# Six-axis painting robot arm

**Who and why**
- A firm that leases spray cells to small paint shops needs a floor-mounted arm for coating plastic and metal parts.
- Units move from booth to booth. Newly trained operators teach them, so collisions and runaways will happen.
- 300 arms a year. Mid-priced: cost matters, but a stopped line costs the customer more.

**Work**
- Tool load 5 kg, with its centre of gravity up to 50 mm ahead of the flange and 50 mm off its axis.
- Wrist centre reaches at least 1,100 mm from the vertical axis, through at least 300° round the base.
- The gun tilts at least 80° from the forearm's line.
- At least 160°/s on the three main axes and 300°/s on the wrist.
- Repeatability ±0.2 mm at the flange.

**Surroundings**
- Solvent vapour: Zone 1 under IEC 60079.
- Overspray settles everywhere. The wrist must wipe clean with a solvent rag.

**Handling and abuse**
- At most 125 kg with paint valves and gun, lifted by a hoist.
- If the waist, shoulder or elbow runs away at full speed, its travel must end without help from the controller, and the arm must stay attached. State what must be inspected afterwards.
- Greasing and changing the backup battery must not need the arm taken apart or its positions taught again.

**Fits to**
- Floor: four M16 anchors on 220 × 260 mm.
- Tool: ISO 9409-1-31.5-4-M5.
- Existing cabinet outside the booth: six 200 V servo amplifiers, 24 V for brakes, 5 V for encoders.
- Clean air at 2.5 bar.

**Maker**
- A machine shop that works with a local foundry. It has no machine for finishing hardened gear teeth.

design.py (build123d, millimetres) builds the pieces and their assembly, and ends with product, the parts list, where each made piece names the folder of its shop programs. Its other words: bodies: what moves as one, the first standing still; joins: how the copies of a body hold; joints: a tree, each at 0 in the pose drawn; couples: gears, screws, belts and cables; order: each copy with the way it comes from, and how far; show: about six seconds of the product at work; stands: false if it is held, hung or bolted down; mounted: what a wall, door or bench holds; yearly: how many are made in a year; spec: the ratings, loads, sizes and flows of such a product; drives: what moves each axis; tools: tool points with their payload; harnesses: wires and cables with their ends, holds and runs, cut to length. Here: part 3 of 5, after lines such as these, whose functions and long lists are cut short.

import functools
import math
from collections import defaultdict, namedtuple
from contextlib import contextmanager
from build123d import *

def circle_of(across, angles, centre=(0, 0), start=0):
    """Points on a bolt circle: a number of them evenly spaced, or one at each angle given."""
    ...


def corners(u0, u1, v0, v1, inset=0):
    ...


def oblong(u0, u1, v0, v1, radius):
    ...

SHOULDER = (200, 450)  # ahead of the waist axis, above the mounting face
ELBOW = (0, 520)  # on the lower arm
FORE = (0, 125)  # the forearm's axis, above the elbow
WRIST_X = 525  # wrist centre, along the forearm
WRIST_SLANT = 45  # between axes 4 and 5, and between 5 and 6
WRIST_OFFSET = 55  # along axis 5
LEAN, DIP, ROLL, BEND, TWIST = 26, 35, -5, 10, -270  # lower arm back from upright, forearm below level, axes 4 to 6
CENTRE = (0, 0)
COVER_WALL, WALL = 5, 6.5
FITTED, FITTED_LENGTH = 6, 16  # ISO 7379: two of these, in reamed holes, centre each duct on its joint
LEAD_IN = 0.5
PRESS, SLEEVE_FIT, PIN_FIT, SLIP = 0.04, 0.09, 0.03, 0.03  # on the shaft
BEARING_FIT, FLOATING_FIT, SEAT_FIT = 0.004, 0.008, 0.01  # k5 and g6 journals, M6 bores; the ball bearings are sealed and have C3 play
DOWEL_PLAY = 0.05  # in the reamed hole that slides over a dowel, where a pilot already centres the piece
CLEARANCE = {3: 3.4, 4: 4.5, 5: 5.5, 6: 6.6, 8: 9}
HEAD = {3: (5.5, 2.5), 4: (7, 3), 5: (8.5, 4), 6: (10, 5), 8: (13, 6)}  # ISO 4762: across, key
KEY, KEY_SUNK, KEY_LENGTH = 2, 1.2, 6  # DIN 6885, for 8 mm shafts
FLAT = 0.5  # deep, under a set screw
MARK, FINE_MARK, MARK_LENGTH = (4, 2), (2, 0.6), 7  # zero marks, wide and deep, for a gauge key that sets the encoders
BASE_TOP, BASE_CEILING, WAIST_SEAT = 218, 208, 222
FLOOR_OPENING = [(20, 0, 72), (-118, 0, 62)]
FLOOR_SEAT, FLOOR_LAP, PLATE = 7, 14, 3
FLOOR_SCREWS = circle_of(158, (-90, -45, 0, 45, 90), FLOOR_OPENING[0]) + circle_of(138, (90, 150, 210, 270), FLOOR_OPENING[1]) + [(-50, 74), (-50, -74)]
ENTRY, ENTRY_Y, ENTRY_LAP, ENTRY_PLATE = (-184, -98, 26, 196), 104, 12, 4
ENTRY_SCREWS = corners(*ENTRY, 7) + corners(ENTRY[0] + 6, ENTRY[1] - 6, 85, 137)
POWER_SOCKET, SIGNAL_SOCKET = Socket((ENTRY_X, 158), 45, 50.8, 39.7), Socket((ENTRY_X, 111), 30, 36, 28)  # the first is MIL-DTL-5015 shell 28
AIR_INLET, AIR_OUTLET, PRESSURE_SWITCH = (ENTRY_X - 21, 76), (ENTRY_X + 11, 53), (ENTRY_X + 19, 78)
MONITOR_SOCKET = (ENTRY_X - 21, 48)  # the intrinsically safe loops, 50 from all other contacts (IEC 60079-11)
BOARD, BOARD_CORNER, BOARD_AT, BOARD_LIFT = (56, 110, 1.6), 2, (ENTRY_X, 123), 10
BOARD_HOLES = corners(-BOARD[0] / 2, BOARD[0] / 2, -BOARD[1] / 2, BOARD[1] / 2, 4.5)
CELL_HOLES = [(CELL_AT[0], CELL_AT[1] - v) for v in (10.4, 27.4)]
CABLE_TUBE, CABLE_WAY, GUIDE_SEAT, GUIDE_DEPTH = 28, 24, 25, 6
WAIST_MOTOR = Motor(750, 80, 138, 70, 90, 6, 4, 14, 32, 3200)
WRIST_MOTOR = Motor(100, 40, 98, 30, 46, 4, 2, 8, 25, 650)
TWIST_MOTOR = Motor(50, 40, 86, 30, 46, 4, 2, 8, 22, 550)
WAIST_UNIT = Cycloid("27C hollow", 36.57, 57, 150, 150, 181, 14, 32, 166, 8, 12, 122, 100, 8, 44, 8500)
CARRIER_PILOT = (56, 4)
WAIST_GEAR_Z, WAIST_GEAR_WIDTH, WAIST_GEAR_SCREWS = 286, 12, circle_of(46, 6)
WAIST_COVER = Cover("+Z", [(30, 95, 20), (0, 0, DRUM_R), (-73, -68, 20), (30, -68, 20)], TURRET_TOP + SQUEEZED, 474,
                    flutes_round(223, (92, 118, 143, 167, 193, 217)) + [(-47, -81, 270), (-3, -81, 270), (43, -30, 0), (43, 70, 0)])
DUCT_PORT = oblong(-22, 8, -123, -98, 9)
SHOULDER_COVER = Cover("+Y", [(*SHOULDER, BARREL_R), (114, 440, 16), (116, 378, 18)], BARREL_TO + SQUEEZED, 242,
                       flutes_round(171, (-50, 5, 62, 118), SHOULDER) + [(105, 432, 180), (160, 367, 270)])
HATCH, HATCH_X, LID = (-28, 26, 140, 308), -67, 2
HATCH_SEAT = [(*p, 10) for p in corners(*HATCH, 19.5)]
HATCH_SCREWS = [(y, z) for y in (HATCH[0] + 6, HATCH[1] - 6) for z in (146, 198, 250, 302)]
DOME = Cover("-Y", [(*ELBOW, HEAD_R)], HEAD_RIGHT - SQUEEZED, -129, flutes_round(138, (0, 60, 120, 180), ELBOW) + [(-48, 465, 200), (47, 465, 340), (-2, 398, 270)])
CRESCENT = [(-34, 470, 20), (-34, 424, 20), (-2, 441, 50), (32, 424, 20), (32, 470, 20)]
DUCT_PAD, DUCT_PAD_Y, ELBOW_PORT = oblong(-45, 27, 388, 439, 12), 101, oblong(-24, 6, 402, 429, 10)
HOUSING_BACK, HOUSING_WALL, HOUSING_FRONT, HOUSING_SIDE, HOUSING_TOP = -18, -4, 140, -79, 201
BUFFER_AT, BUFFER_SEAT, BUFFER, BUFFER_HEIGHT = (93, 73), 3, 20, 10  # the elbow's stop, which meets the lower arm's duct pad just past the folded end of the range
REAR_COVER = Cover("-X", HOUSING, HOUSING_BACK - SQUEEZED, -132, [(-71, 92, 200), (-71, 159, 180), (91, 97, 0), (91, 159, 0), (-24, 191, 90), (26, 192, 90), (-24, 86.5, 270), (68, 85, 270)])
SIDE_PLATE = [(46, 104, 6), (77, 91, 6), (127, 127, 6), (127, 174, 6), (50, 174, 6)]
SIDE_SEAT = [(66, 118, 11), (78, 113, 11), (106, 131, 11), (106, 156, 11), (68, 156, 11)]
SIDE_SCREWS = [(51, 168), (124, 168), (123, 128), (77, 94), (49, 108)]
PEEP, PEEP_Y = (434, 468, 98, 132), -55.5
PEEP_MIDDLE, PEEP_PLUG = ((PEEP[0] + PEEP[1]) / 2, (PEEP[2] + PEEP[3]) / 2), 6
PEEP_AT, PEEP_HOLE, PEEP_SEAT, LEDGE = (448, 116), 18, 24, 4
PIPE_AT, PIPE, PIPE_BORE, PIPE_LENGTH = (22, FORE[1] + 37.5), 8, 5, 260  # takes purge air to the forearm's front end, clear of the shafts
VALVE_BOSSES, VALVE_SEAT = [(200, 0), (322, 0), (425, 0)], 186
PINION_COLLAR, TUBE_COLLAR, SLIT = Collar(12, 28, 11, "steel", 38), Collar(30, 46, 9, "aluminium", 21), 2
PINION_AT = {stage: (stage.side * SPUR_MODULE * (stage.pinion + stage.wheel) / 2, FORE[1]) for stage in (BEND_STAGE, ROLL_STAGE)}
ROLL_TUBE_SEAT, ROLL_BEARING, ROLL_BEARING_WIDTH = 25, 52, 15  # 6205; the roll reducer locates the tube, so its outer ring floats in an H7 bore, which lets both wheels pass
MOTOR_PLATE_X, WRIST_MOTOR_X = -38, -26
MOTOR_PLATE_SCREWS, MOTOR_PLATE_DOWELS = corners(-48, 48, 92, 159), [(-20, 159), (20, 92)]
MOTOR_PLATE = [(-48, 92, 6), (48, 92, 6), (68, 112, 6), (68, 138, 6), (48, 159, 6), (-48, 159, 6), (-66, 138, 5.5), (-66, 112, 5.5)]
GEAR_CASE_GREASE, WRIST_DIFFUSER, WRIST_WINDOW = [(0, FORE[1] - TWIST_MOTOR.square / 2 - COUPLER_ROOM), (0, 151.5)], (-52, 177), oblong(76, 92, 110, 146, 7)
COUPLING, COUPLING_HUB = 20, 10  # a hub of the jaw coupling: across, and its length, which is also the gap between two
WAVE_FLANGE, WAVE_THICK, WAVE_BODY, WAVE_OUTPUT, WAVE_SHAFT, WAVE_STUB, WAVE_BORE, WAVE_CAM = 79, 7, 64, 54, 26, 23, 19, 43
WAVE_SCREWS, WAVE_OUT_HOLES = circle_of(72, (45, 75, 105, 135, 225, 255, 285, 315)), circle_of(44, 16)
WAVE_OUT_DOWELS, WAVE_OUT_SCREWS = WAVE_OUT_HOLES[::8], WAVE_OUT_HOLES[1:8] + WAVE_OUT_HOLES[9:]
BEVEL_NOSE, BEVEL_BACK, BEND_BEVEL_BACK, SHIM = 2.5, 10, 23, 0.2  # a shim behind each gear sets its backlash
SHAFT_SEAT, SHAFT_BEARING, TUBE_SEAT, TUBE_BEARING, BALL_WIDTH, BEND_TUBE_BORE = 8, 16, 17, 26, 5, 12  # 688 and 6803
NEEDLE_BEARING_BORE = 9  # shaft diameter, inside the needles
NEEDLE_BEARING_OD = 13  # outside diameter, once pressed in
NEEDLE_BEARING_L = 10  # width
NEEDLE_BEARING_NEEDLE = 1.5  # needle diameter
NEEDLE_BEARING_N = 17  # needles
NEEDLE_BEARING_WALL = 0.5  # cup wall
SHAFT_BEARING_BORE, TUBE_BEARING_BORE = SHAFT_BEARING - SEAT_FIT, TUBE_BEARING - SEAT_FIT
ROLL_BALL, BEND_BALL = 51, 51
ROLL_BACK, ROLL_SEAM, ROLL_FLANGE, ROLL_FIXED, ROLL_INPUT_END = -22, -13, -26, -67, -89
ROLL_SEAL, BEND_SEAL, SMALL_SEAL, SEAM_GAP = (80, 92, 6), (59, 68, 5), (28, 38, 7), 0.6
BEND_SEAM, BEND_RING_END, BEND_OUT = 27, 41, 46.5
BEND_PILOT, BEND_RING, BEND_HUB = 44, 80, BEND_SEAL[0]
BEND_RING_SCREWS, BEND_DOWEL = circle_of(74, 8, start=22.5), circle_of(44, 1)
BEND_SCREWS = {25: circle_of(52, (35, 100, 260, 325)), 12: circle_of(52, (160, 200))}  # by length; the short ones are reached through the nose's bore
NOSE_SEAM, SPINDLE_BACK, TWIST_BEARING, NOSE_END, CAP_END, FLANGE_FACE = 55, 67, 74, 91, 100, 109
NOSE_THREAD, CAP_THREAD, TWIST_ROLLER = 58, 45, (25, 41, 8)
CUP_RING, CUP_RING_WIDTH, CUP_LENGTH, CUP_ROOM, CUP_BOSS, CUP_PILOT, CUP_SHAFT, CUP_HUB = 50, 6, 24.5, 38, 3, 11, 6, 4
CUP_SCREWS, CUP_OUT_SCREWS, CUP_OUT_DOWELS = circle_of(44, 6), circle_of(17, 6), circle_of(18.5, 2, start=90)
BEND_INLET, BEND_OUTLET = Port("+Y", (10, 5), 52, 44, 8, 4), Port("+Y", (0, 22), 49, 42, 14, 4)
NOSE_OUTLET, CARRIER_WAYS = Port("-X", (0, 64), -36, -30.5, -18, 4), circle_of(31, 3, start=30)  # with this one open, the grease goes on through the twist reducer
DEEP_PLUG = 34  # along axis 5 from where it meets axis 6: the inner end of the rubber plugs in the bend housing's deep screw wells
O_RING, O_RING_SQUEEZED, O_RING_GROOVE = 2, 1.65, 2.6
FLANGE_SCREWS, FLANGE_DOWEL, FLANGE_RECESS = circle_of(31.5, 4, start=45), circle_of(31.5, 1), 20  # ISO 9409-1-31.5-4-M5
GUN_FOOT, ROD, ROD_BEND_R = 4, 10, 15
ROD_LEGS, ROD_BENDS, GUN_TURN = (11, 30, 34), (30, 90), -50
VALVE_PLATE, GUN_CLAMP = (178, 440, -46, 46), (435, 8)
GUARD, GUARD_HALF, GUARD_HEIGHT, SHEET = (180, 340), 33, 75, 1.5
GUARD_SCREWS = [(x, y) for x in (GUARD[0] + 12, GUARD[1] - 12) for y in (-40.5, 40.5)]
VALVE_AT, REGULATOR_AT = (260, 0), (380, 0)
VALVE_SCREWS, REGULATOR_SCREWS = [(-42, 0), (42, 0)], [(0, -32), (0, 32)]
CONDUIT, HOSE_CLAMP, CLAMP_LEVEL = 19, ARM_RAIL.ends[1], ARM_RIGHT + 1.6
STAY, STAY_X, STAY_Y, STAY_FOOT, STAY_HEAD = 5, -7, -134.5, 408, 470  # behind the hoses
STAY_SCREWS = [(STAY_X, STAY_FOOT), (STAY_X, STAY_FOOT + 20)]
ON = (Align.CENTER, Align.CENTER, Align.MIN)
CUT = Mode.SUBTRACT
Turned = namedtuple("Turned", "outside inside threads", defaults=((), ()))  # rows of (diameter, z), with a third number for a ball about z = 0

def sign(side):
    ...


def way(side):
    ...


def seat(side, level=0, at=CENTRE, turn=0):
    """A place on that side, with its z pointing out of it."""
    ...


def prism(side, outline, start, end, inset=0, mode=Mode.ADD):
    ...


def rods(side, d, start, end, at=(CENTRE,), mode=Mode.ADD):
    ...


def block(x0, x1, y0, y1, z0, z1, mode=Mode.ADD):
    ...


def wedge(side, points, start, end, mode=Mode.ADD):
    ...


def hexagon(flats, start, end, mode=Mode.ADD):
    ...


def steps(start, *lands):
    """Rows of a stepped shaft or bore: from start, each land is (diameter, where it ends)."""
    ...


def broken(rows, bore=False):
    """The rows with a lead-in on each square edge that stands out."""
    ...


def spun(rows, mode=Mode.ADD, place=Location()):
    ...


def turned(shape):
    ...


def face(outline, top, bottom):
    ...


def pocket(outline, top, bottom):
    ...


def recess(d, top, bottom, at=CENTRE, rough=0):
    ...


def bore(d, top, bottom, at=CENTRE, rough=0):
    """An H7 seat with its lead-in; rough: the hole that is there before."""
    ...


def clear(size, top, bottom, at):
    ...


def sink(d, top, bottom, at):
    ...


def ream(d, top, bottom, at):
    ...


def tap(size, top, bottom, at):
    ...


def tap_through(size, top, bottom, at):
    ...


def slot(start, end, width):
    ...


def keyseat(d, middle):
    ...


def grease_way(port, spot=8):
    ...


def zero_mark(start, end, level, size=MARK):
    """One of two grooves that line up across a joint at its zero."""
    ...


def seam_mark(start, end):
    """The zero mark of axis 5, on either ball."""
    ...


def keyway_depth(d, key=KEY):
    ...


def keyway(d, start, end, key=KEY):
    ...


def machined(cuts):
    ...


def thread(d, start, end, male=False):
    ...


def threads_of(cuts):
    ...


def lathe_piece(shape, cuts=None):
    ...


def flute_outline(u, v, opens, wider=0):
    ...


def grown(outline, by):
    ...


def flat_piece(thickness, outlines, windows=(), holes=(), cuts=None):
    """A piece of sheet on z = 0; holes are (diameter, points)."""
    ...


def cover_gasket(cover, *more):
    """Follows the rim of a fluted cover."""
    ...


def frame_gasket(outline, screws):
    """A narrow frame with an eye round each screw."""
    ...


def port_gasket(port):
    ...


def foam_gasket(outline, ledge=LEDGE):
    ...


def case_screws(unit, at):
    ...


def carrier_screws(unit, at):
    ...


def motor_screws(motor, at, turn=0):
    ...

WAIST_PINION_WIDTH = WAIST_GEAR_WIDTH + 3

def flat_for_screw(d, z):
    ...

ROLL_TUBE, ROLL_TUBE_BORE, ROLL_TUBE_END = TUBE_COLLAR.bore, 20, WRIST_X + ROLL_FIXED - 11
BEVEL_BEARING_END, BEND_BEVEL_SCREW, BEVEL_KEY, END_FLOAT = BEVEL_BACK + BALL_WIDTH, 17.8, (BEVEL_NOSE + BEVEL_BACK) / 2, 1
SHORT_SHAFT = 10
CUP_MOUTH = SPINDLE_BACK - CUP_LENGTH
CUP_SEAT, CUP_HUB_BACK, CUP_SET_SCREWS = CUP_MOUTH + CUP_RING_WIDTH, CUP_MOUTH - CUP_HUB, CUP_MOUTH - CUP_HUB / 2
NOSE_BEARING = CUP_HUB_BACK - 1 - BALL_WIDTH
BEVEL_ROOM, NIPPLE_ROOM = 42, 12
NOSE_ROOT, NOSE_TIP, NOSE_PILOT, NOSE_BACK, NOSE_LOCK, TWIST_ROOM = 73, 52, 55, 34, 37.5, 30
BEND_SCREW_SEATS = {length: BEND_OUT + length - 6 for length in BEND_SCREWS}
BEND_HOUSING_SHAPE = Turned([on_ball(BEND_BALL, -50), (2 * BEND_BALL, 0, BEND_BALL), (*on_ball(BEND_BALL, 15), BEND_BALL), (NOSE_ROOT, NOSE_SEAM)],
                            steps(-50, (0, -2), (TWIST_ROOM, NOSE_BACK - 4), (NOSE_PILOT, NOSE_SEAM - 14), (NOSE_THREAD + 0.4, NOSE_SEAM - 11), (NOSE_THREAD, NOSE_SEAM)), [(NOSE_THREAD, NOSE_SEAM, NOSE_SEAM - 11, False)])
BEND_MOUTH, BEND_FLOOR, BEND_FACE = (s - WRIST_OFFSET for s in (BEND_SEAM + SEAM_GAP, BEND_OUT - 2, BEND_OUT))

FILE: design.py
BEND_HOUSING_CUTS = {
    "-Y": [seam_mark(BEND_MOUTH - 1, BEND_MOUTH + 3)],
    "+Y": [sink(6, 44, NOSE_PILOT / 2 + 9, [(0, NOSE_LOCK)]), tap_through(4, NOSE_PILOT / 2 + 9, NOSE_PILOT / 2 - 0.6, [(0, NOSE_LOCK)]),  # a set screw locks the nose
           *grease_way(BEND_INLET, NIPPLE_ROOM), *grease_way(BEND_OUTLET)],
    ("-Z", 0, WRIST_SLANT, 0): [face([(*CENTRE, 46)], -BEND_BALL - 0.5, BEND_MOUTH), recess(TWIST_ROOM, BEND_MOUTH, 2), recess(BEND_RING + 1.2, BEND_MOUTH, BEND_FLOOR, rough=TWIST_ROOM),
                                bore(BEND_HUB, BEND_FLOOR, BEND_FACE, rough=TWIST_ROOM), ream(4 + DOWEL_PLAY, BEND_FACE, BEND_FACE + 6, BEND_DOWEL),
                                *[clear(3, BEND_FACE, BEND_SCREW_SEATS[length] - WRIST_OFFSET, at) for length, at in BEND_SCREWS.items()]],
    ("+Z", 0, WRIST_SLANT, 0): [sink(6, 62, BEND_SCREW_SEATS[length] - WRIST_OFFSET, at) for length, at in BEND_SCREWS.items()]}


def make_bend_housing():
    return lathe_piece(BEND_HOUSING_SHAPE, BEND_HOUSING_CUTS)


TWIST_BEARING_END = TWIST_BEARING + TWIST_ROLLER[2]
NOSE_SHAPE = Turned([*steps(NOSE_BACK, (NOSE_PILOT - 2 * SLIP, NOSE_SEAM - 10), (NOSE_THREAD, NOSE_SEAM - 3), (NOSE_THREAD - 2.4, NOSE_SEAM)), (NOSE_ROOT, NOSE_SEAM), (NOSE_TIP, NOSE_END)],
                    steps(NOSE_BACK, (CUP_RING, CUP_SEAT), (CUP_ROOM, TWIST_BEARING - 4), (36, TWIST_BEARING), (TWIST_ROLLER[1], TWIST_BEARING_END - 1), (CAP_THREAD + 0.4, TWIST_BEARING_END + 2), (CAP_THREAD, NOSE_END)),
                    [(NOSE_THREAD, NOSE_SEAM - 10, NOSE_SEAM - 3, True), (CAP_THREAD, NOSE_END, TWIST_BEARING_END + 2, False)])
NOSE_CUTS = {"-Z": [tap(3, CUP_SEAT, CUP_SEAT + 7, CUP_SCREWS)], "-X": grease_way(NOSE_OUTLET),
             "+Y": [sink(5, NOSE_ROOT / 2, NOSE_ROOT / 2 - 7, [(0, NOSE_SEAM + 7)]),
                    pocket(slot((0, NOSE_END - 4), (0, NOSE_END + 1), FINE_MARK[0]), NOSE_TIP / 2 + 2, NOSE_TIP / 2 - FINE_MARK[1])]}  # zero of axis 6


def make_wrist_nose():
    return lathe_piece(NOSE_SHAPE, NOSE_CUTS)


CARRIER_BACK = CUP_MOUTH - 8
BEARING_CARRIER_SHAPE = Turned(steps(BEVEL_BACK, (24, CARRIER_BACK), (CUP_RING - SLIP, CUP_MOUTH)),
                               steps(BEVEL_BACK, (SHAFT_BEARING_BORE, BEVEL_BEARING_END), (14, NOSE_BEARING), (SHAFT_BEARING_BORE, NOSE_BEARING + BALL_WIDTH), (CUP_ROOM, CUP_MOUTH)))
BEARING_CARRIER_CUTS = {"+Z": [clear(3, CUP_MOUTH, CARRIER_BACK, CUP_SCREWS), clear(3, NOSE_BEARING + BALL_WIDTH, CARRIER_BACK, CARRIER_WAYS)]}


def make_bearing_carrier():
    return lathe_piece(BEARING_CARRIER_SHAPE, BEARING_CARRIER_CUTS)


SEAL_CAP_SHAPE = Turned([*steps(TWIST_BEARING_END, (CAP_THREAD, NOSE_END - 2.8), (CAP_THREAD - 2.4, NOSE_END + 0.2), (NOSE_TIP, NOSE_END + 5)), (NOSE_TIP - 4, CAP_END)],
                        steps(TWIST_BEARING_END, (35, CAP_END - SMALL_SEAL[2]), (SMALL_SEAL[1], CAP_END)), [(CAP_THREAD, TWIST_BEARING_END, NOSE_END - 2.8, True)])
SEAL_CAP_CUTS = {"+Z": [pocket(oblong(*sorted((side * 24, side * 40)), -22, 22, 6), CAP_END, NOSE_END + 2) for side in (-1, 1)]}  # spanner flats


def make_seal_cap():
    return lathe_piece(SEAL_CAP_SHAPE, SEAL_CAP_CUTS)


SPINDLE_THREAD, SPINDLE_RELIEF, NUT_BACK = TWIST_ROLLER[0], TWIST_BEARING - 1.5, SPINDLE_BACK + 1  # a nut clamps the crossed roller's inner ring against the shoulder
FLANGE_NECK = 26.2
FLANGE_JOURNALS = [TWIST_ROLLER[0] + BEARING_FIT, SMALL_SEAL[0]]
TOOL_FLANGE_SHAPE = Turned(steps(SPINDLE_BACK - 2.5, (CUP_PILOT - SLIP, SPINDLE_BACK), (SPINDLE_THREAD, SPINDLE_RELIEF), (SPINDLE_THREAD - 1.4, SPINDLE_RELIEF + 2),
                                 (FLANGE_JOURNALS[0], TWIST_BEARING_END), (FLANGE_JOURNALS[1], CAP_END - 2.8), (FLANGE_NECK, CAP_END + 1), (40, FLANGE_FACE)),
                           steps(SPINDLE_BACK - 2.5, (0, FLANGE_FACE - 4), (FLANGE_RECESS, FLANGE_FACE)), [(SPINDLE_THREAD, SPINDLE_BACK, SPINDLE_RELIEF, True)])
TOOL_FLANGE_CUTS = {"+Z": [tap_through(5, FLANGE_FACE, CAP_END + 1, FLANGE_SCREWS), ream(5, FLANGE_FACE, FLANGE_FACE - 5, FLANGE_DOWEL)],
                    "-Z": [tap(4, SPINDLE_BACK, SPINDLE_BACK + 8, CUP_OUT_SCREWS), ream(3, SPINDLE_BACK, SPINDLE_BACK + 5, CUP_OUT_DOWELS)],
                    "+Y": [zero_mark((0, CAP_END), (0, FLANGE_FACE + 1), 20, FINE_MARK)]}


def make_tool_flange():
    return lathe_piece(TOOL_FLANGE_SHAPE, TOOL_FLANGE_CUTS)


SPINDLE_NUT_SHAPE = Turned(steps(NUT_BACK, (32, TWIST_BEARING)), steps(NUT_BACK, (SPINDLE_THREAD, TWIST_BEARING)), [(SPINDLE_THREAD, NUT_BACK, TWIST_BEARING, False)])
SPINDLE_NUT_CUTS = {"-Z": [pocket(oblong(*sorted((side * 15, side * 24)), -12, 12, 4), NUT_BACK, NUT_BACK + 3) for side in (-1, 1)]}  # spanner flats


def make_spindle_nut():
    return lathe_piece(SPINDLE_NUT_SHAPE, SPINDLE_NUT_CUTS)


GUN_FOOT_SHAPE = Turned(steps(-3, (FLANGE_RECESS - SLIP, 0), (40, GUN_FOOT)), steps(-3, (ROD + 0.1, GUN_FOOT)))
GUN_FOOT_CUTS = {"-Z": [clear(5, 0, GUN_FOOT, FLANGE_SCREWS), sink(5.1, 0, 3.2, FLANGE_DOWEL)]}  # the blind hole keeps the dowel in


def make_gun_foot():
    return lathe_piece(GUN_FOOT_SHAPE, GUN_FOOT_CUTS)


def rod_path():
    with BuildLine(Plane.XZ) as path:
        run = Line((0, 0), (0, ROD_LEGS[0]))
        for leg, turn in zip(ROD_LEGS[1:], (-ROD_BENDS[0], ROD_BENDS[1])):
            arc = JernArc(run @ 1, run % 1, ROD_BEND_R, turn)
            run = Line(arc @ 1, arc @ 1 + (arc % 1) * leg)
    return path.wire()


def make_gun_rod():
    with BuildPart() as rod:
        with BuildSketch():
            Circle(ROD / 2)
        sweep(path=rod_path())
    return rod.part


# ======== Plates, gaskets and bent sheet
MOTOR_PLATE_THICK, MOTOR_SUNK = HOUSING_BACK - MOTOR_PLATE_X, WRIST_MOTOR_X - MOTOR_PLATE_X
MOTOR_POCKETS = [oblong(*sorted((y - stage.side * 20.6, y + stage.side * 36)), z - 21, z + 21, 4.3) for stage, (y, z) in PINION_AT.items()]
MOTOR_LEVELS = {FORE: 0} | dict.fromkeys(PINION_AT.values(), MOTOR_SUNK)
MOTOR_PLATE_CUTS = {"-Z": [*[pocket(outline, 0, MOTOR_SUNK) for outline in MOTOR_POCKETS],
                           *[cut for at, level in MOTOR_LEVELS.items() for cut in (bore(WRIST_MOTOR.pilot, level, MOTOR_PLATE_THICK, at, 26), tap_through(4, level, MOTOR_PLATE_THICK, motor_screws(WRIST_MOTOR, at, 90)))],
                           clear(5, 0, MOTOR_PLATE_THICK, MOTOR_PLATE_SCREWS), ream(5 + SLIP, 0, MOTOR_PLATE_THICK, MOTOR_PLATE_DOWELS), tap_through(6, 0, MOTOR_PLATE_THICK, GEAR_CASE_GREASE)]}


def motor_plate(holes=(), cuts=None):
    """It is the lid of the gear case; a notch clears a flute of the rear cover."""
    return flat_piece(MOTOR_PLATE_THICK, [MOTOR_PLATE], [flute_outline(*REAR_COVER.flutes[-2], COVER_WALL)], holes, cuts)


def make_motor_plate():
    return motor_plate(cuts=MOTOR_PLATE_CUTS)


FLOOR = grown(FLOOR_OPENING, FLOOR_LAP)


def make_floor_plate():
    return flat_piece(PLATE, [FLOOR], holes=[(CLEARANCE[5], FLOOR_SCREWS)])


def make_floor_gasket():
    return frame_gasket(FLOOR, FLOOR_SCREWS)


def socket_screws(socket, at=CENTRE):
    return circle_of(socket.screws * math.sqrt(2), 4, at, 45)


ENTRY_CUTS = {"+Z": [tap_through(3, ENTRY_PLATE, 0, [p for s in (POWER_SOCKET, SIGNAL_SOCKET) for p in socket_screws(s, s.at)]), tap_through(10, ENTRY_PLATE, 0, [PRESSURE_SWITCH]),
                     tap_through(12, ENTRY_PLATE, 0, [AIR_INLET, MONITOR_SOCKET]), tap_through(20, ENTRY_PLATE, 0, [AIR_OUTLET])]}
BOARD_POSTS = [(BOARD_AT[0] + u, BOARD_AT[1] + v) for u, v in BOARD_HOLES]
BATTERY_LID_CUTS = {"+Z": [tap_through(3, ENTRY_PLATE, 0, BOARD_POSTS)]}


def entry_blank(sockets=()):
    return flat_piece(ENTRY_PLATE, [oblong(*ENTRY, 7)], holes=[(CLEARANCE[5], ENTRY_SCREWS)] + [(s.hole, [s.at]) for s in sockets])


def make_entry_plate():
    with BuildPart() as plate:
        add(entry_blank([POWER_SOCKET, SIGNAL_SOCKET]))
        machined(ENTRY_CUTS)
    return plate.part


def make_battery_lid():
    with BuildPart() as plate:
        add(entry_blank())
        machined(BATTERY_LID_CUTS)
    return plate.part


def make_entry_gasket():
    return frame_gasket(oblong(*ENTRY, 7), ENTRY_SCREWS)


def make_arm_hatch():
    return flat_piece(LID, [oblong(*HATCH, 6)], holes=[(CLEARANCE[4], HATCH_SCREWS)])


def make_hatch_gasket():
    return foam_gasket(HATCH_SEAT)


def make_side_plate():
    return flat_piece(LID, [SIDE_PLATE], holes=[(CLEARANCE[4], SIDE_SCREWS)])


def make_side_gasket():
    return foam_gasket(SIDE_SEAT)


def make_forearm_plate():
    return flat_piece(LID, [oblong(*PEEP, 3)], holes=[(CLEARANCE[3], corners(*PEEP, 4.5)), (PEEP_PLUG, [PEEP_MIDDLE])])


def make_forearm_gasket():
    return foam_gasket([(*PEEP_AT, PEEP_SEAT / 2)], (PEEP_SEAT - PEEP_HOLE) / 2)


def make_waist_gasket():
    return cover_gasket(WAIST_COVER)


def make_shoulder_gasket():
    return cover_gasket(SHOULDER_COVER)


def make_dome_gasket():
    return cover_gasket(DOME._replace(outline=grown(DOME.outline, -0.8)), CRESCENT)


def make_rear_gasket():
    return cover_gasket(REAR_COVER)


def make_shoulder_duct_gasket():
    return port_gasket(DUCT_PORT)


def make_elbow_duct_gasket():
    return port_gasket(ELBOW_PORT)


VALVE_PLATE_CUTS = {"+Z": [tap_through(4, ENTRY_PLATE, 0, GUARD_SCREWS + [GUN_CLAMP] + [(c[0] + u, c[1] + v) for c, group in ((VALVE_AT, VALVE_SCREWS), (REGULATOR_AT, REGULATOR_SCREWS)) for u, v in group])]}


def valve_plate(cuts=None):
    return flat_piece(ENTRY_PLATE, [oblong(*VALVE_PLATE, 5)], holes=[(CLEARANCE[6], VALVE_BOSSES)], cuts=cuts)


def make_valve_plate():
    return valve_plate(VALVE_PLATE_CUTS)


def folded(thickness, line, length, holes):
    """Sheet bent along a line of (y, z) through its middle, with an inside radius of one thickness; holes are (side, diameter, points)."""
    with BuildPart() as piece:
        with BuildSketch(Plane.YZ):
            with BuildLine():
                FilletPolyline(*line, radius=1.5 * thickness)
            trace(line_width=thickness)
        extrude(amount=length)
        for side, d, at in holes:
            rods(side, d, -100, 100, at, CUT)
    return piece.part


GUARD_LINE = [(y, z + SHEET / 2) for y, z in ((-46, 0), (-GUARD_HALF, 0), (-GUARD_HALF, GUARD_HEIGHT), (GUARD_HALF, GUARD_HEIGHT), (GUARD_HALF, 0), (46, 0))]
GUARD_HOLES = [("Z", CLEARANCE[4], [(x - GUARD[0], y) for x, y in GUARD_SCREWS])]


def make_valve_guard():
    return folded(SHEET, GUARD_LINE, GUARD[1] - GUARD[0], GUARD_HOLES)


BRACKET_LENGTH, BRACKET_LEG, BRACKET_HEIGHT = 52, -27, 52
BRACKET_LINE = [(BRACKET_LEG, BRACKET_HEIGHT), (BRACKET_LEG, PLATE / 2), (12, PLATE / 2)]
BRACKET_HOLES = [("Z", CLEARANCE[5], [(12, 0), (40, 0)]), ("Y", 6, [(26, 18), (26, 44)])]


def make_hose_bracket():
    return folded(PLATE, BRACKET_LINE, BRACKET_LENGTH, BRACKET_HOLES)


def make_hose_stay():
    return flat_piece(STAY, [[(STAY_X, STAY_FOOT, 8), (STAY_X, STAY_HEAD, 12)]], holes=[(CLEARANCE[5], STAY_SCREWS), (4, circle_of(10, 2, (STAY_X, STAY_HEAD), 130))])


def make_encoder_board():
    return flat_piece(BOARD[2], [oblong(-BOARD[0] / 2, BOARD[0] / 2, -BOARD[1] / 2, BOARD[1] / 2, BOARD_CORNER)], holes=[(3.2, BOARD_HOLES + CELL_HOLES)])


# ======== Bought units
def make_cap_screw(d, length):
    with BuildPart() as screw:
        spun([(0, -length), (0.85 * d, -length), (d, 0.075 * d - length), (d, 0), (HEAD[d][0], 0), (HEAD[d][0], 0.9 * d), (HEAD[d][0] - 0.2 * d, d), (0, d)])
        hexagon(HEAD[d][1], 0.45 * d, d, CUT)
    return screw.part


def make_button_screw(d, length):
    with BuildPart() as screw:
        spun([(0, -length), (0.8 * d, -length), (d, 0.12 * d - length), (d, 0), (1.9 * d, 0), (1.9 * d, 0.08 * d), (1.7 * d, 0.24 * d), (1.3 * d, 0.43 * d), (0.8 * d, 0.55 * d), (0, 0.55 * d)])
        hexagon(0.62 * d, 0.2 * d, d, CUT)
    return screw.part


def make_set_screw(d, length):
    with BuildPart() as screw:
        spun([(0, -length), (0.75 * d, -length), (d, 0.12 * d - length), (d, 0), (0, 0)])
        hexagon(d / 2, -d / 2, 0, CUT)
    return screw.part


def make_ring(bore_d, outside, width):
    return lathe_piece(Turned(steps(0, (outside, width)), steps(0, (bore_d, width))))


def make_stop_pad(stop):
    """A sleeve, with two flats where the room beside it is narrow."""
    with BuildPart() as pad:
        add(make_ring(stop.tip + 0.1, stop.pad, stop.length))
        if stop.narrow < stop.pad:
            block(-stop.narrow / 2, stop.narrow / 2, -stop.pad, stop.pad, 0, stop.length, Mode.INTERSECT)
    return pad.part


def make_blanking_plug():
    return lathe_piece(Turned([*steps(-LID - 2, (PEEP_PLUG + 1, 0), (PEEP_PLUG + 3, 0.6)), (PEEP_PLUG + 1, 1.2)]))


def make_wrist_plug(shape, side, tilt, well, at):
    """Drawn in its housing's frame and trimmed flush with the skin; over a grease nipple it is hollow."""
    floor = DEEP_PLUG if well.at == BEND_SCREWS[25] else well.bottom
    with BuildPart() as plug:
        turned(Turned(shape.outside))
        with Locations(tilt * seat(side, floor, at, 7)):
            Cylinder((well.d + PRESS) / 2, abs(well.top - floor), align=ON, mode=Mode.INTERSECT)
            if well.d == NIPPLE_ROOM:
                Cylinder(4.2, 3.2, align=ON, mode=CUT)
    return plug.part


def make_buffer():
    return lathe_piece(Turned(steps(-8, (6, 0), (BUFFER, BUFFER_HEIGHT))))


def make_cable_guide():
    with BuildPart() as bush:
        spun(steps(-GUIDE_DEPTH, (GUIDE_SEAT, 0), (CABLE_TUBE + 3, 4), (GUIDE_SEAT - 2, -GUIDE_DEPTH)))
        fillet(bush.edges().group_by(Axis.Z)[-1].sort_by(SortBy.RADIUS)[0], 3.5)
    return bush.part


def make_fitted_screw():
    """The end of its shoulder is on z = 0."""
    with BuildPart() as screw:
        spun([(0, -9.5), (4.04, -9.5), *steps(-9.02, (5, -2.4), (3.86, 0)), (FITTED - 0.36, 0), *steps(0.18, (FITTED, FITTED_LENGTH - 2), (0.94 * FITTED, FITTED_LENGTH), (10, FITTED_LENGTH + 4.1)),
              (9.2, FITTED_LENGTH + 4.5), (0, FITTED_LENGTH + 4.5)])
        hexagon(3, FITTED_LENGTH + 2.1, FITTED_LENGTH + 5, CUT)
    return screw.part


def make_dowel(d, length):
    return lathe_piece(Turned(steps(0, (d, length))))


def make_key():
    with BuildPart() as key:
        prism("X", keyseat(0, 0).at, -KEY_SUNK, KEY - KEY_SUNK)
    return key.part


COLLAR_SEAT = 4


def collar_screw(collar):
    return [((collar.bore + collar.outside) / 4, collar.width / 2)]


def make_collar(collar):
    with BuildPart() as ring:
        add(make_ring(collar.bore, collar.outside, collar.width))
        block(0, collar.outside, -SLIT / 2, SLIT / 2, 0, collar.width, CUT)
        for d, start, end in ((4, -collar.outside, 0), (CLEARANCE[4], 0, COLLAR_SEAT), (7.4, COLLAR_SEAT, collar.outside)):
            rods("Y", d, start, end, collar_screw(collar), CUT)
    return ring.part


def make_needle_bearing_cup():
    with BuildPart() as cup:
        Cylinder(NEEDLE_BEARING_OD / 2, NEEDLE_BEARING_L)
        fillet(cup.edges().filter_by(GeomType.CIRCLE), 0.8 * NEEDLE_BEARING_WALL)  # drawn and rolled over
        Cylinder(NEEDLE_BEARING_OD / 2 - NEEDLE_BEARING_WALL, NEEDLE_BEARING_L - 2 * NEEDLE_BEARING_WALL, mode=Mode.SUBTRACT)
        Cylinder(NEEDLE_BEARING_BORE / 2 + 0.2 * NEEDLE_BEARING_NEEDLE, NEEDLE_BEARING_L, mode=Mode.SUBTRACT)  # the lips keep the cage in
    return Pos(0, 0, NEEDLE_BEARING_L / 2) * cup.part


def make_needle_bearing_needles():
    middle, room = (NEEDLE_BEARING_BORE + NEEDLE_BEARING_NEEDLE) / 2, NEEDLE_BEARING_L - 2 * NEEDLE_BEARING_WALL
    with BuildPart() as needles:
        Cylinder(middle + 0.25 * NEEDLE_BEARING_NEEDLE, room - 0.2)  # the cage
        Cylinder(middle - 0.2 * NEEDLE_BEARING_NEEDLE, room, mode=Mode.SUBTRACT)
        with PolarLocations(middle, NEEDLE_BEARING_N):
            Cylinder(NEEDLE_BEARING_NEEDLE / 2 - 0.01, room - 0.4 * NEEDLE_BEARING_NEEDLE - 0.6)
    return Pos(0, 0, NEEDLE_BEARING_L / 2) * needles.part


SPIDER_LEG, SPIDER_CORE = 4, 10


def spider_cross(start, end, mode=Mode.ADD):
    rods("Z", SPIDER_CORE, start, end, mode=mode)
    with Locations(*[seat("+Z", start, turn=angle) for angle in (45, -45)]):
        Box(COUPLING + 2, SPIDER_LEG, end - start, align=ON, mode=mode)


def make_coupling_hub():
    """Its face is on z = 0, and its two jaws stand on the x axis."""
    with BuildPart() as hub:
        turned(Turned(steps(-COUPLING_HUB, (COUPLING, COUPLING_HUB - 1)), steps(-COUPLING_HUB, (SHAFT_SEAT, COUPLING_HUB - 1))))
        spider_cross(0, COUPLING_HUB, CUT)
        for side in (-COUPLING, COUPLING):
            wedge("Z", [CENTRE, (side, side), (-side, side)], 0, COUPLING_HUB, CUT)
        rods("X", 4, 0, COUPLING, [(0, -COUPLING_HUB / 2)], CUT)
    return hub.part


def make_spider():
    with BuildPart() as spider:
        spider_cross(0, COUPLING_HUB)
        rods("Z", COUPLING, 0, COUPLING_HUB, mode=Mode.INTERSECT)
    return spider.part


def make_o_ring(bore_d):
    with BuildPart() as ring:
        Torus((bore_d + O_RING) / 2, O_RING / 2)
    return ring.part


def make_shaft_seal(shaft, outside, width):
    with BuildPart() as seal:
        spun([(outside, 0), (outside, width), (shaft + 1, width), (shaft + 1, 0.55 * width), (shaft - 0.1, 0.3 * width), (shaft + 1.5, 0.1 * width), (shaft + 3.5, 0.1 * width), (shaft + 3.5, 0.7 * width), (outside - 3, 0.7 * width), (outside - 3, 0)])
    return seal.part


BALL_BEARINGS = {"688": (SHAFT_SEAT, 10.6, SHAFT_BEARING, BALL_WIDTH), "6803": (TUBE_SEAT, 19.9, TUBE_BEARING, BALL_WIDTH), "6205": (ROLL_TUBE_SEAT, 33.6, ROLL_BEARING, ROLL_BEARING_WIDTH)}


def make_inner_ring(name):
    bore_d, inner, _, width = BALL_BEARINGS[name]
    return make_ring(bore_d, inner, width)


def make_outer_ring(name):
    """With its seals, which lie below the faces."""
    _, inner, outside, width = BALL_BEARINGS[name]
    return lathe_piece(Turned(steps(0, (outside, width)), steps(0, (outside - 2.6, 0.2), (inner + 0.1, width - 0.2), (outside - 2.6, width))))


def make_roller_ring(bore_d, outside, width, inner):
    """One ring of a crossed roller bearing; the rollers are drawn as a ridge on the inner one."""
    pitch, rise, middle = (bore_d + outside) / 2 - 0.5, 0.27 * width, width / 2
    track, back = (pitch - 0.1, bore_d) if inner else (pitch + 0.1, outside)
    edge = track + (-0.6 if inner else 0.6)
    with BuildPart() as ring:
        spun([(edge, 0), (back, 0), (back, width), (edge, width), (edge, middle + rise), (track, middle + rise), (track + 2 * rise, middle), (track, middle - rise), (edge, middle - rise)])
    return ring.part


def motor_flange(motor):
    return motor.square / 10 + 1


def encoder_cap(motor):
    return min(0.9 * motor.square, 54)


def motor_socket(motor, encoder):
    """The mouth of a motor's power or encoder socket, which opens toward +x."""
    return Vector(encoder_cap(motor) / 2 + 11, 0, 12 - motor.length) if encoder else Vector(motor.square / 2 + 9, 0, 34 - motor.length)


def make_motor(motor):
    """Flange face on z = 0; behind it stator, brake and encoder cap."""
    half, flange, cap = motor.square / 2, motor_flange(motor), 22 - motor.length
    with BuildPart() as case:
        prism("Z", oblong(-half, half, -half, half, 4 if half < 25 else 8), -flange, 0)
        wedge("Z", circle_of((motor.square - 2) / math.cos(math.pi / 8), 8, start=22.5), cap, -flange)
        spun([(0, -motor.length), (encoder_cap(motor) - 5, -motor.length), (encoder_cap(motor), 3 - motor.length), (encoder_cap(motor), cap), (0, cap)])
        rods("Z", motor.pilot, 0, 2.5)
        for encoder, (wide, high) in enumerate(((13.8, 9.6), (12.9, 6.9))):  # Mini-Fit 2 x 3 and Micro-Fit 2 x 4
            x, _, z = motor_socket(motor, encoder)
            block(x - 14, x, -wide / 2 - 1.5, wide / 2 + 1.5, z - high / 2 - 1.5, z + high / 2 + 1.5)
            block(x - 9.2, x, -wide / 2 - 0.2, wide / 2 + 0.2, z - high / 2 - 0.2, z + high / 2 + 0.2, CUT)
        rods("Z", CLEARANCE[motor.screw], -flange, 0, motor_screws(motor, CENTRE), CUT)
        spun(rotor_rows(motor, 0.1, 3), CUT)
    return case.part


def rotor_rows(motor, air, end):
    """Encoder disc, brake disc, magnets and shaft."""
    back, shaft, body = 8 - motor.length, motor.shaft + air, motor.square / 2 + 4 * air
    return [(0, back - air), *steps(back - air, (body, back + 2 + air), (shaft, back + 22 - air), (1.4 * body, back + 25 + air), (shaft, back + 38 - air), (body, air - 16), (shaft, end)), (0, end)]


MOTOR_KEY = 5


def has_key(motor):
    return motor.shaft > SHAFT_SEAT


def make_rotor(motor):
    with BuildPart() as rotor:
        spun(rotor_rows(motor, 0, motor.reach))
        if motor is TWIST_MOTOR:
            block(motor.shaft / 2 - FLAT, 10, -5, 5, 8, motor.reach, CUT)
        if has_key(motor):
            block(0, keyway_depth(motor.shaft, MOTOR_KEY) - 0.2, -MOTOR_KEY / 2, MOTOR_KEY / 2, motor.reach - 14, motor.reach - 1)
            rods("Z", 5, motor.reach - 12, motor.reach, mode=CUT)
        if motor is WAIST_MOTOR:
            rods("Z", 19, 4, motor.reach - WAIST_PINION_WIDTH)
    return rotor.part


def carrier_rows(unit, air):
    """The carrier runs in the case on two angular contact bearings, drawn as ridges; the lobed discs lie between them."""
    d, ridge, end = unit.carrier + air, unit.carrier + 6 + air, unit.length
    return steps(0, (d, 10 - air), (ridge, 18 + air), (d, 24 - air), (d + 3, end - 22 + air), (d, end - 16 - air), (ridge, end - 8 + air), (d, end))


def make_cycloid_case(unit):
    """Output face on z = 0, the motor's end toward +z."""
    rows = carrier_rows(unit, 0.1)
    with BuildPart() as case:
        spun(broken(steps(4, (unit.front, unit.flange_from), (unit.flange, unit.flange_to), (unit.back, unit.length))) + [*rows[:0:-1], (rows[0][0], 4)])
        rods("Z", CLEARANCE[unit.screw], unit.flange_from, unit.flange_to, case_screws(unit, CENTRE), CUT)
    return case.part


CARRIER_THREAD = 16


def make_cycloid_carrier(unit):
    hollow = steps(-CARRIER_PILOT[1], (unit.bore, 39.9), (unit.bore + 6, 48.1), (unit.bore, unit.length)) if unit is WAIST_UNIT else [(0, -CARRIER_PILOT[1]), (0, 12), *steps(12, (unit.bore, unit.length))]
    with BuildPart() as carrier:
        spun(steps(-CARRIER_PILOT[1], (CARRIER_PILOT[0], 0)) + carrier_rows(unit, 0) + hollow[::-1])
        rods("Z", 8, 0, CARRIER_THREAD, carrier_screws(unit, CENTRE), CUT)
    return carrier.part


WAIST_INPUT_FACE = WAIST_GEAR_Z - WAIST_SEAT


def make_waist_input():
    d = WAIST_UNIT.bore - 0.1
    with BuildPart() as sleeve:
        spun(steps(30, (d, 40), (d + 6, 48), (d, WAIST_UNIT.length + 0.5), (54, WAIST_INPUT_FACE), (36, WAIST_INPUT_FACE + 6)) + [(CABLE_TUBE + 4, WAIST_INPUT_FACE + 6), (CABLE_TUBE + 4, 30)])
        rods("Z", 4, WAIST_UNIT.length + 0.5, WAIST_INPUT_FACE, WAIST_GEAR_SCREWS, CUT)
    return sleeve.part


INPUT_SCREW = 20  # from the motor shaft's end to the face under the draw screw's head


def make_cycloid_input(unit, motor):
    """The reducer's input gear, in the motor's frame."""
    end = motor.reach + INPUT_SCREW
    with BuildPart() as gear:
        spun(steps(8, (unit.bore - 1, end)) + steps(8, (motor.shaft, motor.reach), (CLEARANCE[5], end))[::-1])
        keyway(motor.shaft, 8, motor.reach, MOTOR_KEY)
    return gear.part


# Strain wave unit of axis 4: a size 17 gear set, housed to order by its maker. The flange's seat is on z = 0, the tapped face toward +z
WAVE_OUT = ROLL_FLANGE - ROLL_FIXED
WAVE_CAM_Z = WAVE_OUT - 25


def wave_output_rows(air):
    return steps(WAVE_OUT - 15 - air, (WAVE_OUTPUT + air, WAVE_OUT - 12 - air), (WAVE_OUTPUT + 4 + air, WAVE_OUT - 7 + air), (WAVE_OUTPUT + air, WAVE_OUT))

def make_wave_housing():
    with BuildPart() as case:
        rods("Z", WAVE_BODY, 0, WAVE_OUT - 3)
        rods("Z", WAVE_FLANGE, 0, WAVE_THICK)
        rods("Z", CLEARANCE[3], 0, WAVE_THICK, WAVE_SCREWS, CUT)
        spun([(0, WAVE_OUT - 15.1), *wave_output_rows(0.1), (0, WAVE_OUT)], CUT)
        rods("Z", WAVE_SHAFT + 0.1, 0, WAVE_OUT, mode=CUT)
        rods("Z", WAVE_CAM + 0.3, WAVE_CAM_Z - 0.1, WAVE_CAM_Z + 7.1, mode=CUT)
        rods("Z", 34, 0, 12, mode=CUT)
    return case.part


def make_wave_output():
    with BuildPart() as disc:
        spun(wave_output_rows(0) + steps(WAVE_OUT - 15, (WAVE_SHAFT + 1, WAVE_OUT - 2.5), (32, WAVE_OUT))[::-1])
        rods("Z", 3, WAVE_OUT - 7, WAVE_OUT, WAVE_OUT_SCREWS, CUT)
        rods("Z", 4, WAVE_OUT - 5, WAVE_OUT, WAVE_OUT_DOWELS, CUT)
    return disc.part


def make_wave_shaft():
    shoulder, end = WRIST_X + ROLL_FLANGE - ROLL_TUBE_END, ROLL_FLANGE - ROLL_INPUT_END
    return lathe_piece(Turned(steps(12.5, (WAVE_SHAFT, WAVE_CAM_Z), (WAVE_CAM, WAVE_CAM_Z + 7), (WAVE_SHAFT, shoulder - 0.5), (WAVE_STUB, end)), steps(12.5, (WAVE_BORE, end))))


# Strain wave unit of axis 5: a flat, hat-shaped size 17 set in its own crossed roller bearing, with a hollow input shaft to order; z is the station on axis 5
FLAT_SHAFT, FLAT_CAM_FROM, FLAT_CAM_TO = 22, BEND_SEAM + 2, BEND_SEAM + 7


def flat_output_rows(air, end):
    return steps(FLAT_CAM_FROM - air, (BEND_HUB + air, FLAT_CAM_FROM + 1 - air), (BEND_HUB + 5 + air, FLAT_CAM_TO + air), (BEND_HUB + air, end))


def make_flat_housing():
    back, seal = BEND_BEVEL_BACK + 0.5, BEND_RING_END - BEND_SEAL[2]
    inside = steps(back, (FLAT_SHAFT + 0.1, FLAT_CAM_FROM - 0.1)) + flat_output_rows(0.1, seal) + steps(seal, (BEND_SEAL[1], BEND_RING_END))
    with BuildPart() as case:
        spun(broken(steps(back, (BEND_PILOT, BEND_SEAM), (BEND_RING, BEND_RING_END))) + inside[::-1])
        rods("Z", CLEARANCE[3], BEND_SEAM, BEND_RING_END, BEND_RING_SCREWS, CUT)
    return case.part


def make_flat_output():
    with BuildPart() as hub:
        spun(flat_output_rows(0, BEND_OUT) + steps(FLAT_CAM_FROM, (WAVE_CAM + 0.3, FLAT_CAM_TO + 0.1), (FLAT_SHAFT + 0.1, BEND_OUT - 3), (TWIST_ROOM, BEND_OUT))[::-1])
        for at in BEND_SCREWS.values():
            rods("Z", 3, BEND_OUT - 8, BEND_OUT, at, CUT)
        rods("Z", 4, BEND_OUT - 5, BEND_OUT, BEND_DOWEL, CUT)
    return hub.part


def make_flat_shaft():
    end = WRIST_OFFSET - BEVEL_BACK
    shape = Turned(steps(BEVEL_BEARING_END, (TUBE_SEAT, BEND_BEVEL_BACK), (FLAT_SHAFT, FLAT_CAM_FROM), (WAVE_CAM, FLAT_CAM_TO), (FLAT_SHAFT, end)), steps(BEVEL_BEARING_END, (SHORT_SHAFT + 3, end - BALL_WIDTH), (SHAFT_BEARING_BORE, end)))
    return lathe_piece(shape, {"+X": [flat_for_screw(TUBE_SEAT, BEND_BEVEL_SCREW)]})


# Strain wave cup set of axis 6, size 14; its ring stands on z = 0, the input toward +z, and its fine teeth are drawn as smooth faces
CUP_PITCH, CUP_BOSS_D, GENERATOR_HUB = 35.56, 23, 14.6
GENERATOR_CUTS = {side: [tap(3, sign(side) * GENERATOR_HUB / 2, sign(side) * CUP_SHAFT / 2, [(0, CUP_SEAT - CUP_SET_SCREWS)])] for side in ("+X", "-Y")}


def make_circular_spline():
    with BuildPart() as ring:
        rods("Z", CUP_RING, 0, CUP_RING_WIDTH)
        chamfer(ring.edges().filter_by(GeomType.CIRCLE), LEAD_IN)
        Hole(0.501 * CUP_PITCH)
        rods("Z", 3.5, 0, CUP_RING_WIDTH, CUP_SCREWS, CUT)
    return ring.part


def make_flexspline():
    d, wall, boss, low = 0.993 * CUP_PITCH, 0.012 * CUP_PITCH, CUP_BOSS_D, CUP_RING_WIDTH - CUP_LENGTH
    with BuildPart() as cup:
        spun([(CUP_PILOT, low), (boss, low), (boss, low + wall / 2), (d - 8 * wall, low + wall / 2), (d - wall, low + 4 * wall), (d - wall, -wall), (d, 0), (d, CUP_RING_WIDTH), (d - 3 * wall, CUP_RING_WIDTH),
              (d - 3 * wall, low + 4.5 * wall), (d - 9 * wall, low + 1.5 * wall), (boss, low + 1.5 * wall), (boss, low + CUP_BOSS), (CUP_PILOT, low + CUP_BOSS)])
        rods("Z", CLEARANCE[4], low, 0, CUP_OUT_SCREWS, CUT)
        rods("Z", 3, low, 0, CUP_OUT_DOWELS, CUT)
    return cup.part


def make_wave_generator():
    ball, race = 0.07 * CUP_PITCH, 0.82 * CUP_PITCH
    with BuildPart() as plug:
        rods("Z", 0.95 * CUP_PITCH, 0, CUP_RING_WIDTH - 0.3)
        spun(steps(CUP_RING_WIDTH / 2, (race + 0.8 * ball, CUP_RING_WIDTH), (race - 0.8 * ball, CUP_RING_WIDTH / 2)), CUT)
        with Locations(*[(*p, CUP_RING_WIDTH / 2) for p in circle_of(race, 23)]):
            Sphere(ball / 2)
        rods("Z", GENERATOR_HUB, 0, CUP_RING_WIDTH + CUP_HUB)
        Hole(CUP_SHAFT / 2)
        for side, (cut,) in GENERATOR_CUTS.items():
            rods(side, cut.d, 0, cut.top, cut.at, CUT)
    return plug.part


def make_eye_bolt():
    with BuildPart() as bolt:
        spun([(0, -13), (8, -13), (8, 0), (20, 0), (20, 3), (14, 6), (0, 6)])
        with Locations(seat("+Y", 0, (0, 18.5), 90)):
            Torus(14, 4)
    return bolt.part


CLAMP_HEIGHT = CONDUIT + 6


def make_hose_clamp(bore_d, height, stud_d, stud_length):
    """A hinged ring on a stud; the hoses run along x."""
    with BuildPart() as ring:
        rods("Z", stud_d, -stud_length, 0)
        rods("Z", 2 * stud_d - 1, 0, height - bore_d / 2 - 1.2)
        spun([(bore_d + 2, -4), (bore_d + 7, -4), (bore_d + 7, 4), (bore_d + 2, 4), (bore_d, 2), (bore_d, -2)], place=seat("+X", 0, (0, height)))
    return ring.part


def make_grease_nipple():
    with BuildPart() as nipple:
        spun([(0, -5), (6, -5), (6, 3), (4, 5), (4, 6.5), (6.5, 8), (5, 10.5), (0, 10.5)])
        hexagon(7, 0, 3)
    return nipple.part


def make_flush_nipple():
    with BuildPart() as nipple:
        rods("Z", 6, -6, 0)
        hexagon(7, 0, 3)
        spun([(0, 1), (2, 1), (5.5, 3), (0, 3)], CUT)
    return nipple.part


def make_standoff(d, flats, length, stud):
    with BuildPart() as post:
        hexagon(flats, 0, length)
        rods("Z", d, -stud, 0)
        rods("Z", d, length - 2 * d, length, mode=CUT)
    return post.part


SOCKET_BACK = 14


def make_socket(size):
    half = size.square / 2
    with BuildPart() as socket:
        prism("Z", oblong(-half, half, -half, half, 4), 0, 3)
        rods("Z", size.hole - 0.4, -SOCKET_BACK, 20)
        rods("Z", size.hole - 4, 6, 20, mode=CUT)
        rods("Z", CLEARANCE[3], 0, 3, socket_screws(size), CUT)
    return socket.part


def make_monitor_socket():
    with BuildPart() as socket:
        hexagon(15, 0, 4)
        spun([(0, -SOCKET_BACK), *steps(-SOCKET_BACK, (10.5, -6), (12, 16)), (0, 16)])
        rods("Z", 9, 6, 16, mode=CUT)
        rods("Z", 1, 6, 13, circle_of(5, 4, start=45))
    return socket.part


def make_air_inlet():
    with BuildPart() as union:
        hexagon(14, 0, 6)
        spun([(0, -18), *steps(-18, (10, -6), (12, 20)), (0, 20)])
        rods("Z", 4, -18, 20, mode=CUT)
    return union.part


EXHAUST_BACK = 28


def make_exhaust_valve():
    """The air enters by cross holes, ahead of the reed switch at its inner end."""
    with BuildPart() as valve:
        hexagon(24, 0, 8)
        spun([(0, -EXHAUST_BACK), *steps(-EXHAUST_BACK, (18, -6), (20, 8), (23, 30)), (18, 33), (0, 33)])
        rods("Z", 14, -20, 20, mode=CUT)
        rods("X", 11, -10, 10, [(0, -13)], CUT)
    return valve.part


SWITCH_LENGTH = 32


def make_pressure_switch():
    with BuildPart() as switch:
        hexagon(17, 0, 8)
        spun([(0, -4), *steps(-4, (10, 8), (16, SWITCH_LENGTH)), (0, SWITCH_LENGTH)])
        rods("Z", 3, -4, 4, mode=CUT)
    return switch.part


VALVE_HALF, VALVE_PORT_Z = 35, 16


def make_paint_valves():
    """Three air-piloted valves on their manifold."""
    with BuildPart() as stack:
        block(-48, 48, -15, 15, 0, 4)
        block(-VALVE_HALF, VALVE_HALF, -22, 22, 0, 30)
        rods("Z", 20, 30, 58, [(x, 0) for x in (-23, 0, 23)])
        rods("Z", CLEARANCE[4], 0, 4, VALVE_SCREWS, CUT)
    return stack.part


REGULATOR_HALF, REGULATOR_TOP, FITTING_LENGTH = 17, 46, 14


def make_regulator():
    with BuildPart() as body:
        block(-10, 10, -38, 38, 0, 4)
        block(-REGULATOR_HALF, REGULATOR_HALF, -REGULATOR_HALF, REGULATOR_HALF, 0, 28)
        spun([(0, 28), (46, 28), (46, 37), (24, REGULATOR_TOP), (0, REGULATOR_TOP)])
        rods("Z", CLEARANCE[4], 0, 4, REGULATOR_SCREWS, CUT)
        with Locations(*[port * Pos(0, 0, -6) for port in REGULATOR_PORTS]):
            Cylinder(3, 6, align=ON, mode=CUT)
    return body.part


REGULATOR_PORTS = [seat("-X", -REGULATOR_HALF, (0, VALVE_PORT_Z)), seat("+X", REGULATOR_HALF, (0, VALVE_PORT_Z)), seat("-Y", -REGULATOR_HALF, (0, VALVE_PORT_Z + 2)), seat("+Z", REGULATOR_TOP)]


def make_fitting():
    with BuildPart() as fitting:
        hexagon(12, 0, 8)
        spun([(0, -5), *steps(-5, (6, 8), (10, FITTING_LENGTH)), (0, FITTING_LENGTH)])
        rods("Z", 3, -5, FITTING_LENGTH, mode=CUT)
    return fitting.part


def make_diffuser():
    """Its stud is solid; the air leaves sideways."""
    with BuildPart() as diffuser:
        hexagon(8, 0, 6)
        spun([(0, -5), *steps(-5, (5, 6), (7, FITTING_LENGTH)), (0, FITTING_LENGTH)])
        rods("Z", 2, 1.5, FITTING_LENGTH, mode=CUT)
        rods("Y", 1.5, -5, 5, [(0, 3)], CUT)
    return diffuser.part


def make_purge_union():
    return lathe_piece(Turned(steps(-5, (6, 0), (PIPE, FITTING_LENGTH)), steps(-5, (2.5, FITTING_LENGTH))))


ELBOW_RISE = 11


def make_elbow_fitting():
    """Its tube leaves toward -x."""
    with BuildPart() as fitting:
        hexagon(12, 0, 5)
        spun([(0, -5), *steps(-5, (6, 5), (11, ELBOW_RISE + 6)), (0, ELBOW_RISE + 6)])
        rods("X", 10, -FITTING_LENGTH, 0, [(0, ELBOW_RISE)])
        rods("Z", 3.5, -5, ELBOW_RISE + 2, mode=CUT)
        rods("X", 3, -FITTING_LENGTH, 0, [(0, ELBOW_RISE)], CUT)
    return fitting.part


GUN_HALF, GUN_DROP = 15, 19


def make_spray_gun():
    """Its clamp bore lies along z; it sprays toward +y."""
    with BuildPart() as gun:
        prism("Z", oblong(-11, 34, -17, 17, 4), -GUN_HALF, GUN_HALF)
        spun([(0, -46), *broken(steps(-46, (14, -38), (26, 0), (20, 24), (28, 34))), (12, 38), (0, 38)], place=seat("+Y", 0, (GUN_DROP, 0)))
        for side in (-1, 1):  # horns of the air cap
            block(GUN_DROP - 3, GUN_DROP + 3, 33, 44, side * 9 - 2.5, side * 9 + 2.5)
        rods("Z", ROD + 0.1, -GUN_HALF, GUN_HALF, mode=CUT)
        rods("X", 5, -11, 0, mode=CUT)
    return gun.part


# ======== Where each piece stands, in the order in which it is fitted
def turn(angle):
    return Rot(0, 0, angle)


def along(z):
    return Pos(0, 0, z)


OVER = Rot(180, 0, 0)
ROBOT = turn(90)
LOWER = ROBOT * Pos(SHOULDER[0], 0, SHOULDER[1]) * Rot(0, -LEAN, 0)
UPPER = LOWER * along(ELBOW[1]) * Rot(0, LEAN + DIP, 0)
SHAFTS = UPPER * seat("+X", 0, FORE)  # z along the forearm, x to the left
WRIST = SHAFTS * along(WRIST_X) * turn(ROLL - 90)  # on the roll housing, x toward the slanted face
SLANT = WRIST * Rot(0, WRIST_SLANT, 0)
BENT = SLANT * turn(BEND)
NOSE = BENT * along(WRIST_OFFSET) * Rot(0, -WRIST_SLANT, 0)
TOOL = NOSE * turn(TWIST)

PIECES, MAKERS, DIFFUSERS, PLACES, BODIES, JOINS, STEPS = {}, {}, {}, defaultdict(list), defaultdict(list), [], [[]]
GREY, CAST, ALLOY, GEAR_STEEL, STAINLESS = "#d3d8db paint", "aluminium A356", "aluminium 6061-T6", "case-hardening steel 16MnCr5", "stainless steel 304"


def made(name, material, finish, cuts=None, shape=None):
    folder = name.lower().replace(" ", "_")
    threads = threads_of(cuts or {}) + [thread(d, (0, 0, a), (0, 0, b), male) for d, a, b, male in (shape.threads if shape else ())]
    PIECES[name], MAKERS[name] = {"folder": folder, "material": material, "finish": finish, "threads": threads}, globals()["make_" + folder]
    return name


def bought(name, sold_as, maker, *sizes, **more):
    PIECES[name], MAKERS[name] = {"bought": sold_as, **more}, functools.partial(maker, *sizes)
    return name


def place(frame, *p):
    return [round(v, 3) for v in (frame * Pos(*p)).position]


def heading(frame, side):
    return [round(v, 6) for v in (frame * Pos(way(side) if isinstance(side, str) else side)).position - frame.position]


def stand(piece, body, where):
    PLACES[piece].append(where)
    BODIES[body].append(f"{piece}-{len(PLACES[piece])}")
    return BODIES[body][-1]


def fit(names, frame, side, travel=80):
    STEPS[-1].append({"put": list(names), "from": heading(frame, side), "travel": travel})


def put(piece, body, where, side="+Z", travel=80, pressed=None):
    name = stand(piece, body, where)
    fit([name], where, side, travel)
    if pressed:
        JOINS.append([name, pressed, "press"])
    return name


@contextmanager
def bench(name, frame, side, travel):
    """What is put inside is built aside, and then fitted as one."""
    STEPS.append([])
    yield
    group = STEPS.pop()
    STEPS[-1].append({"group": name, "steps": group})
    fit(["@" + name], frame, side, travel)


def screws(d, length, body, frame, side, level, at, kind="Cap", deep=0):
    standard, maker = {"Cap": ("ISO4762", make_cap_screw), "Button": ("ISO7380", make_button_screw), "Set": ("ISO4026", make_set_screw)}[kind]
    piece = bought(f"{kind} screw M{d}x{length}", f"{standard} M{d}x{length}", maker, d, length, finish="zinc steel")
    names = [stand(piece, body, frame * seat(side, level, p)) for p in at]
    fit(names, frame, side, length + 30 + deep)
    return names


def set_screw(body, frame, shaft, z, side="+X", d=4, length=4):
    """Its point stands on the shaft's flat."""
    screws(d, length, body, frame, side, shaft / 2 - FLAT + length, [(0, z)], "Set")


def clamp(collar, body, where, side, hub, shaft, travel=40):
    """Shuts the slit hub on the shaft."""
    threads = threads_of({"+Y": [tap(4, -SLIT / 2, -9, collar_screw(collar))]})
    sold = f"one-piece clamp collar {collar.bore} x {collar.outside} x {collar.width}, {collar.metal}, balanced"
    ring = put(bought(f"Clamp collar {collar.bore}", sold, make_collar, collar, material=collar.metal, finish=collar.metal, grams=collar.grams, threads=threads), body, where, side, travel)
    screws(4, 12, body, where, "+Y", COLLAR_SEAT, collar_screw(collar))
    JOINS.extend([[ring, hub, "clamp"], [hub, shaft, "clamp"]])


def dowel(d, length, body, where, pressed=None):
    put(bought(f"Dowel {d}x{length}", f"ISO2338 {d}x{length}", make_dowel, d, length), body, where, pressed=pressed)


def shim(d, body, where):
    put(bought(f"Shim {d}", f"shim ring {d} x {d + 3} x {SHIM}, chosen from 0.1 to 0.3", make_ring, d + 0.1, d + 3, SHIM, material="spring steel", finish="bright steel", grams=round(d / 120, 2)), body, where * along(-SHIM), "-Z", 40)


def twist_bevel(body, apex, shaft):
    """apex: the gear's own frame."""
    shim(SHAFT_SEAT, body, apex * along(BEVEL_BACK))
    key = bought("Key 2x2x6", "parallel key DIN 6885 A 2 x 2 x 6", make_key, material="steel C45", finish="bright steel", grams=0.2)
    STEPS[-1].append({"put": [stand(key, body, apex * Pos(SHAFT_SEAT / 2, 0, BEVEL_KEY))], "path": [heading(apex, (3, 0, 0)), heading(apex, (0, 0, -40))]})
    put(made("Twist bevel", GEAR_STEEL, "blackened steel"), body, apex, "-Z", pressed=shaft)
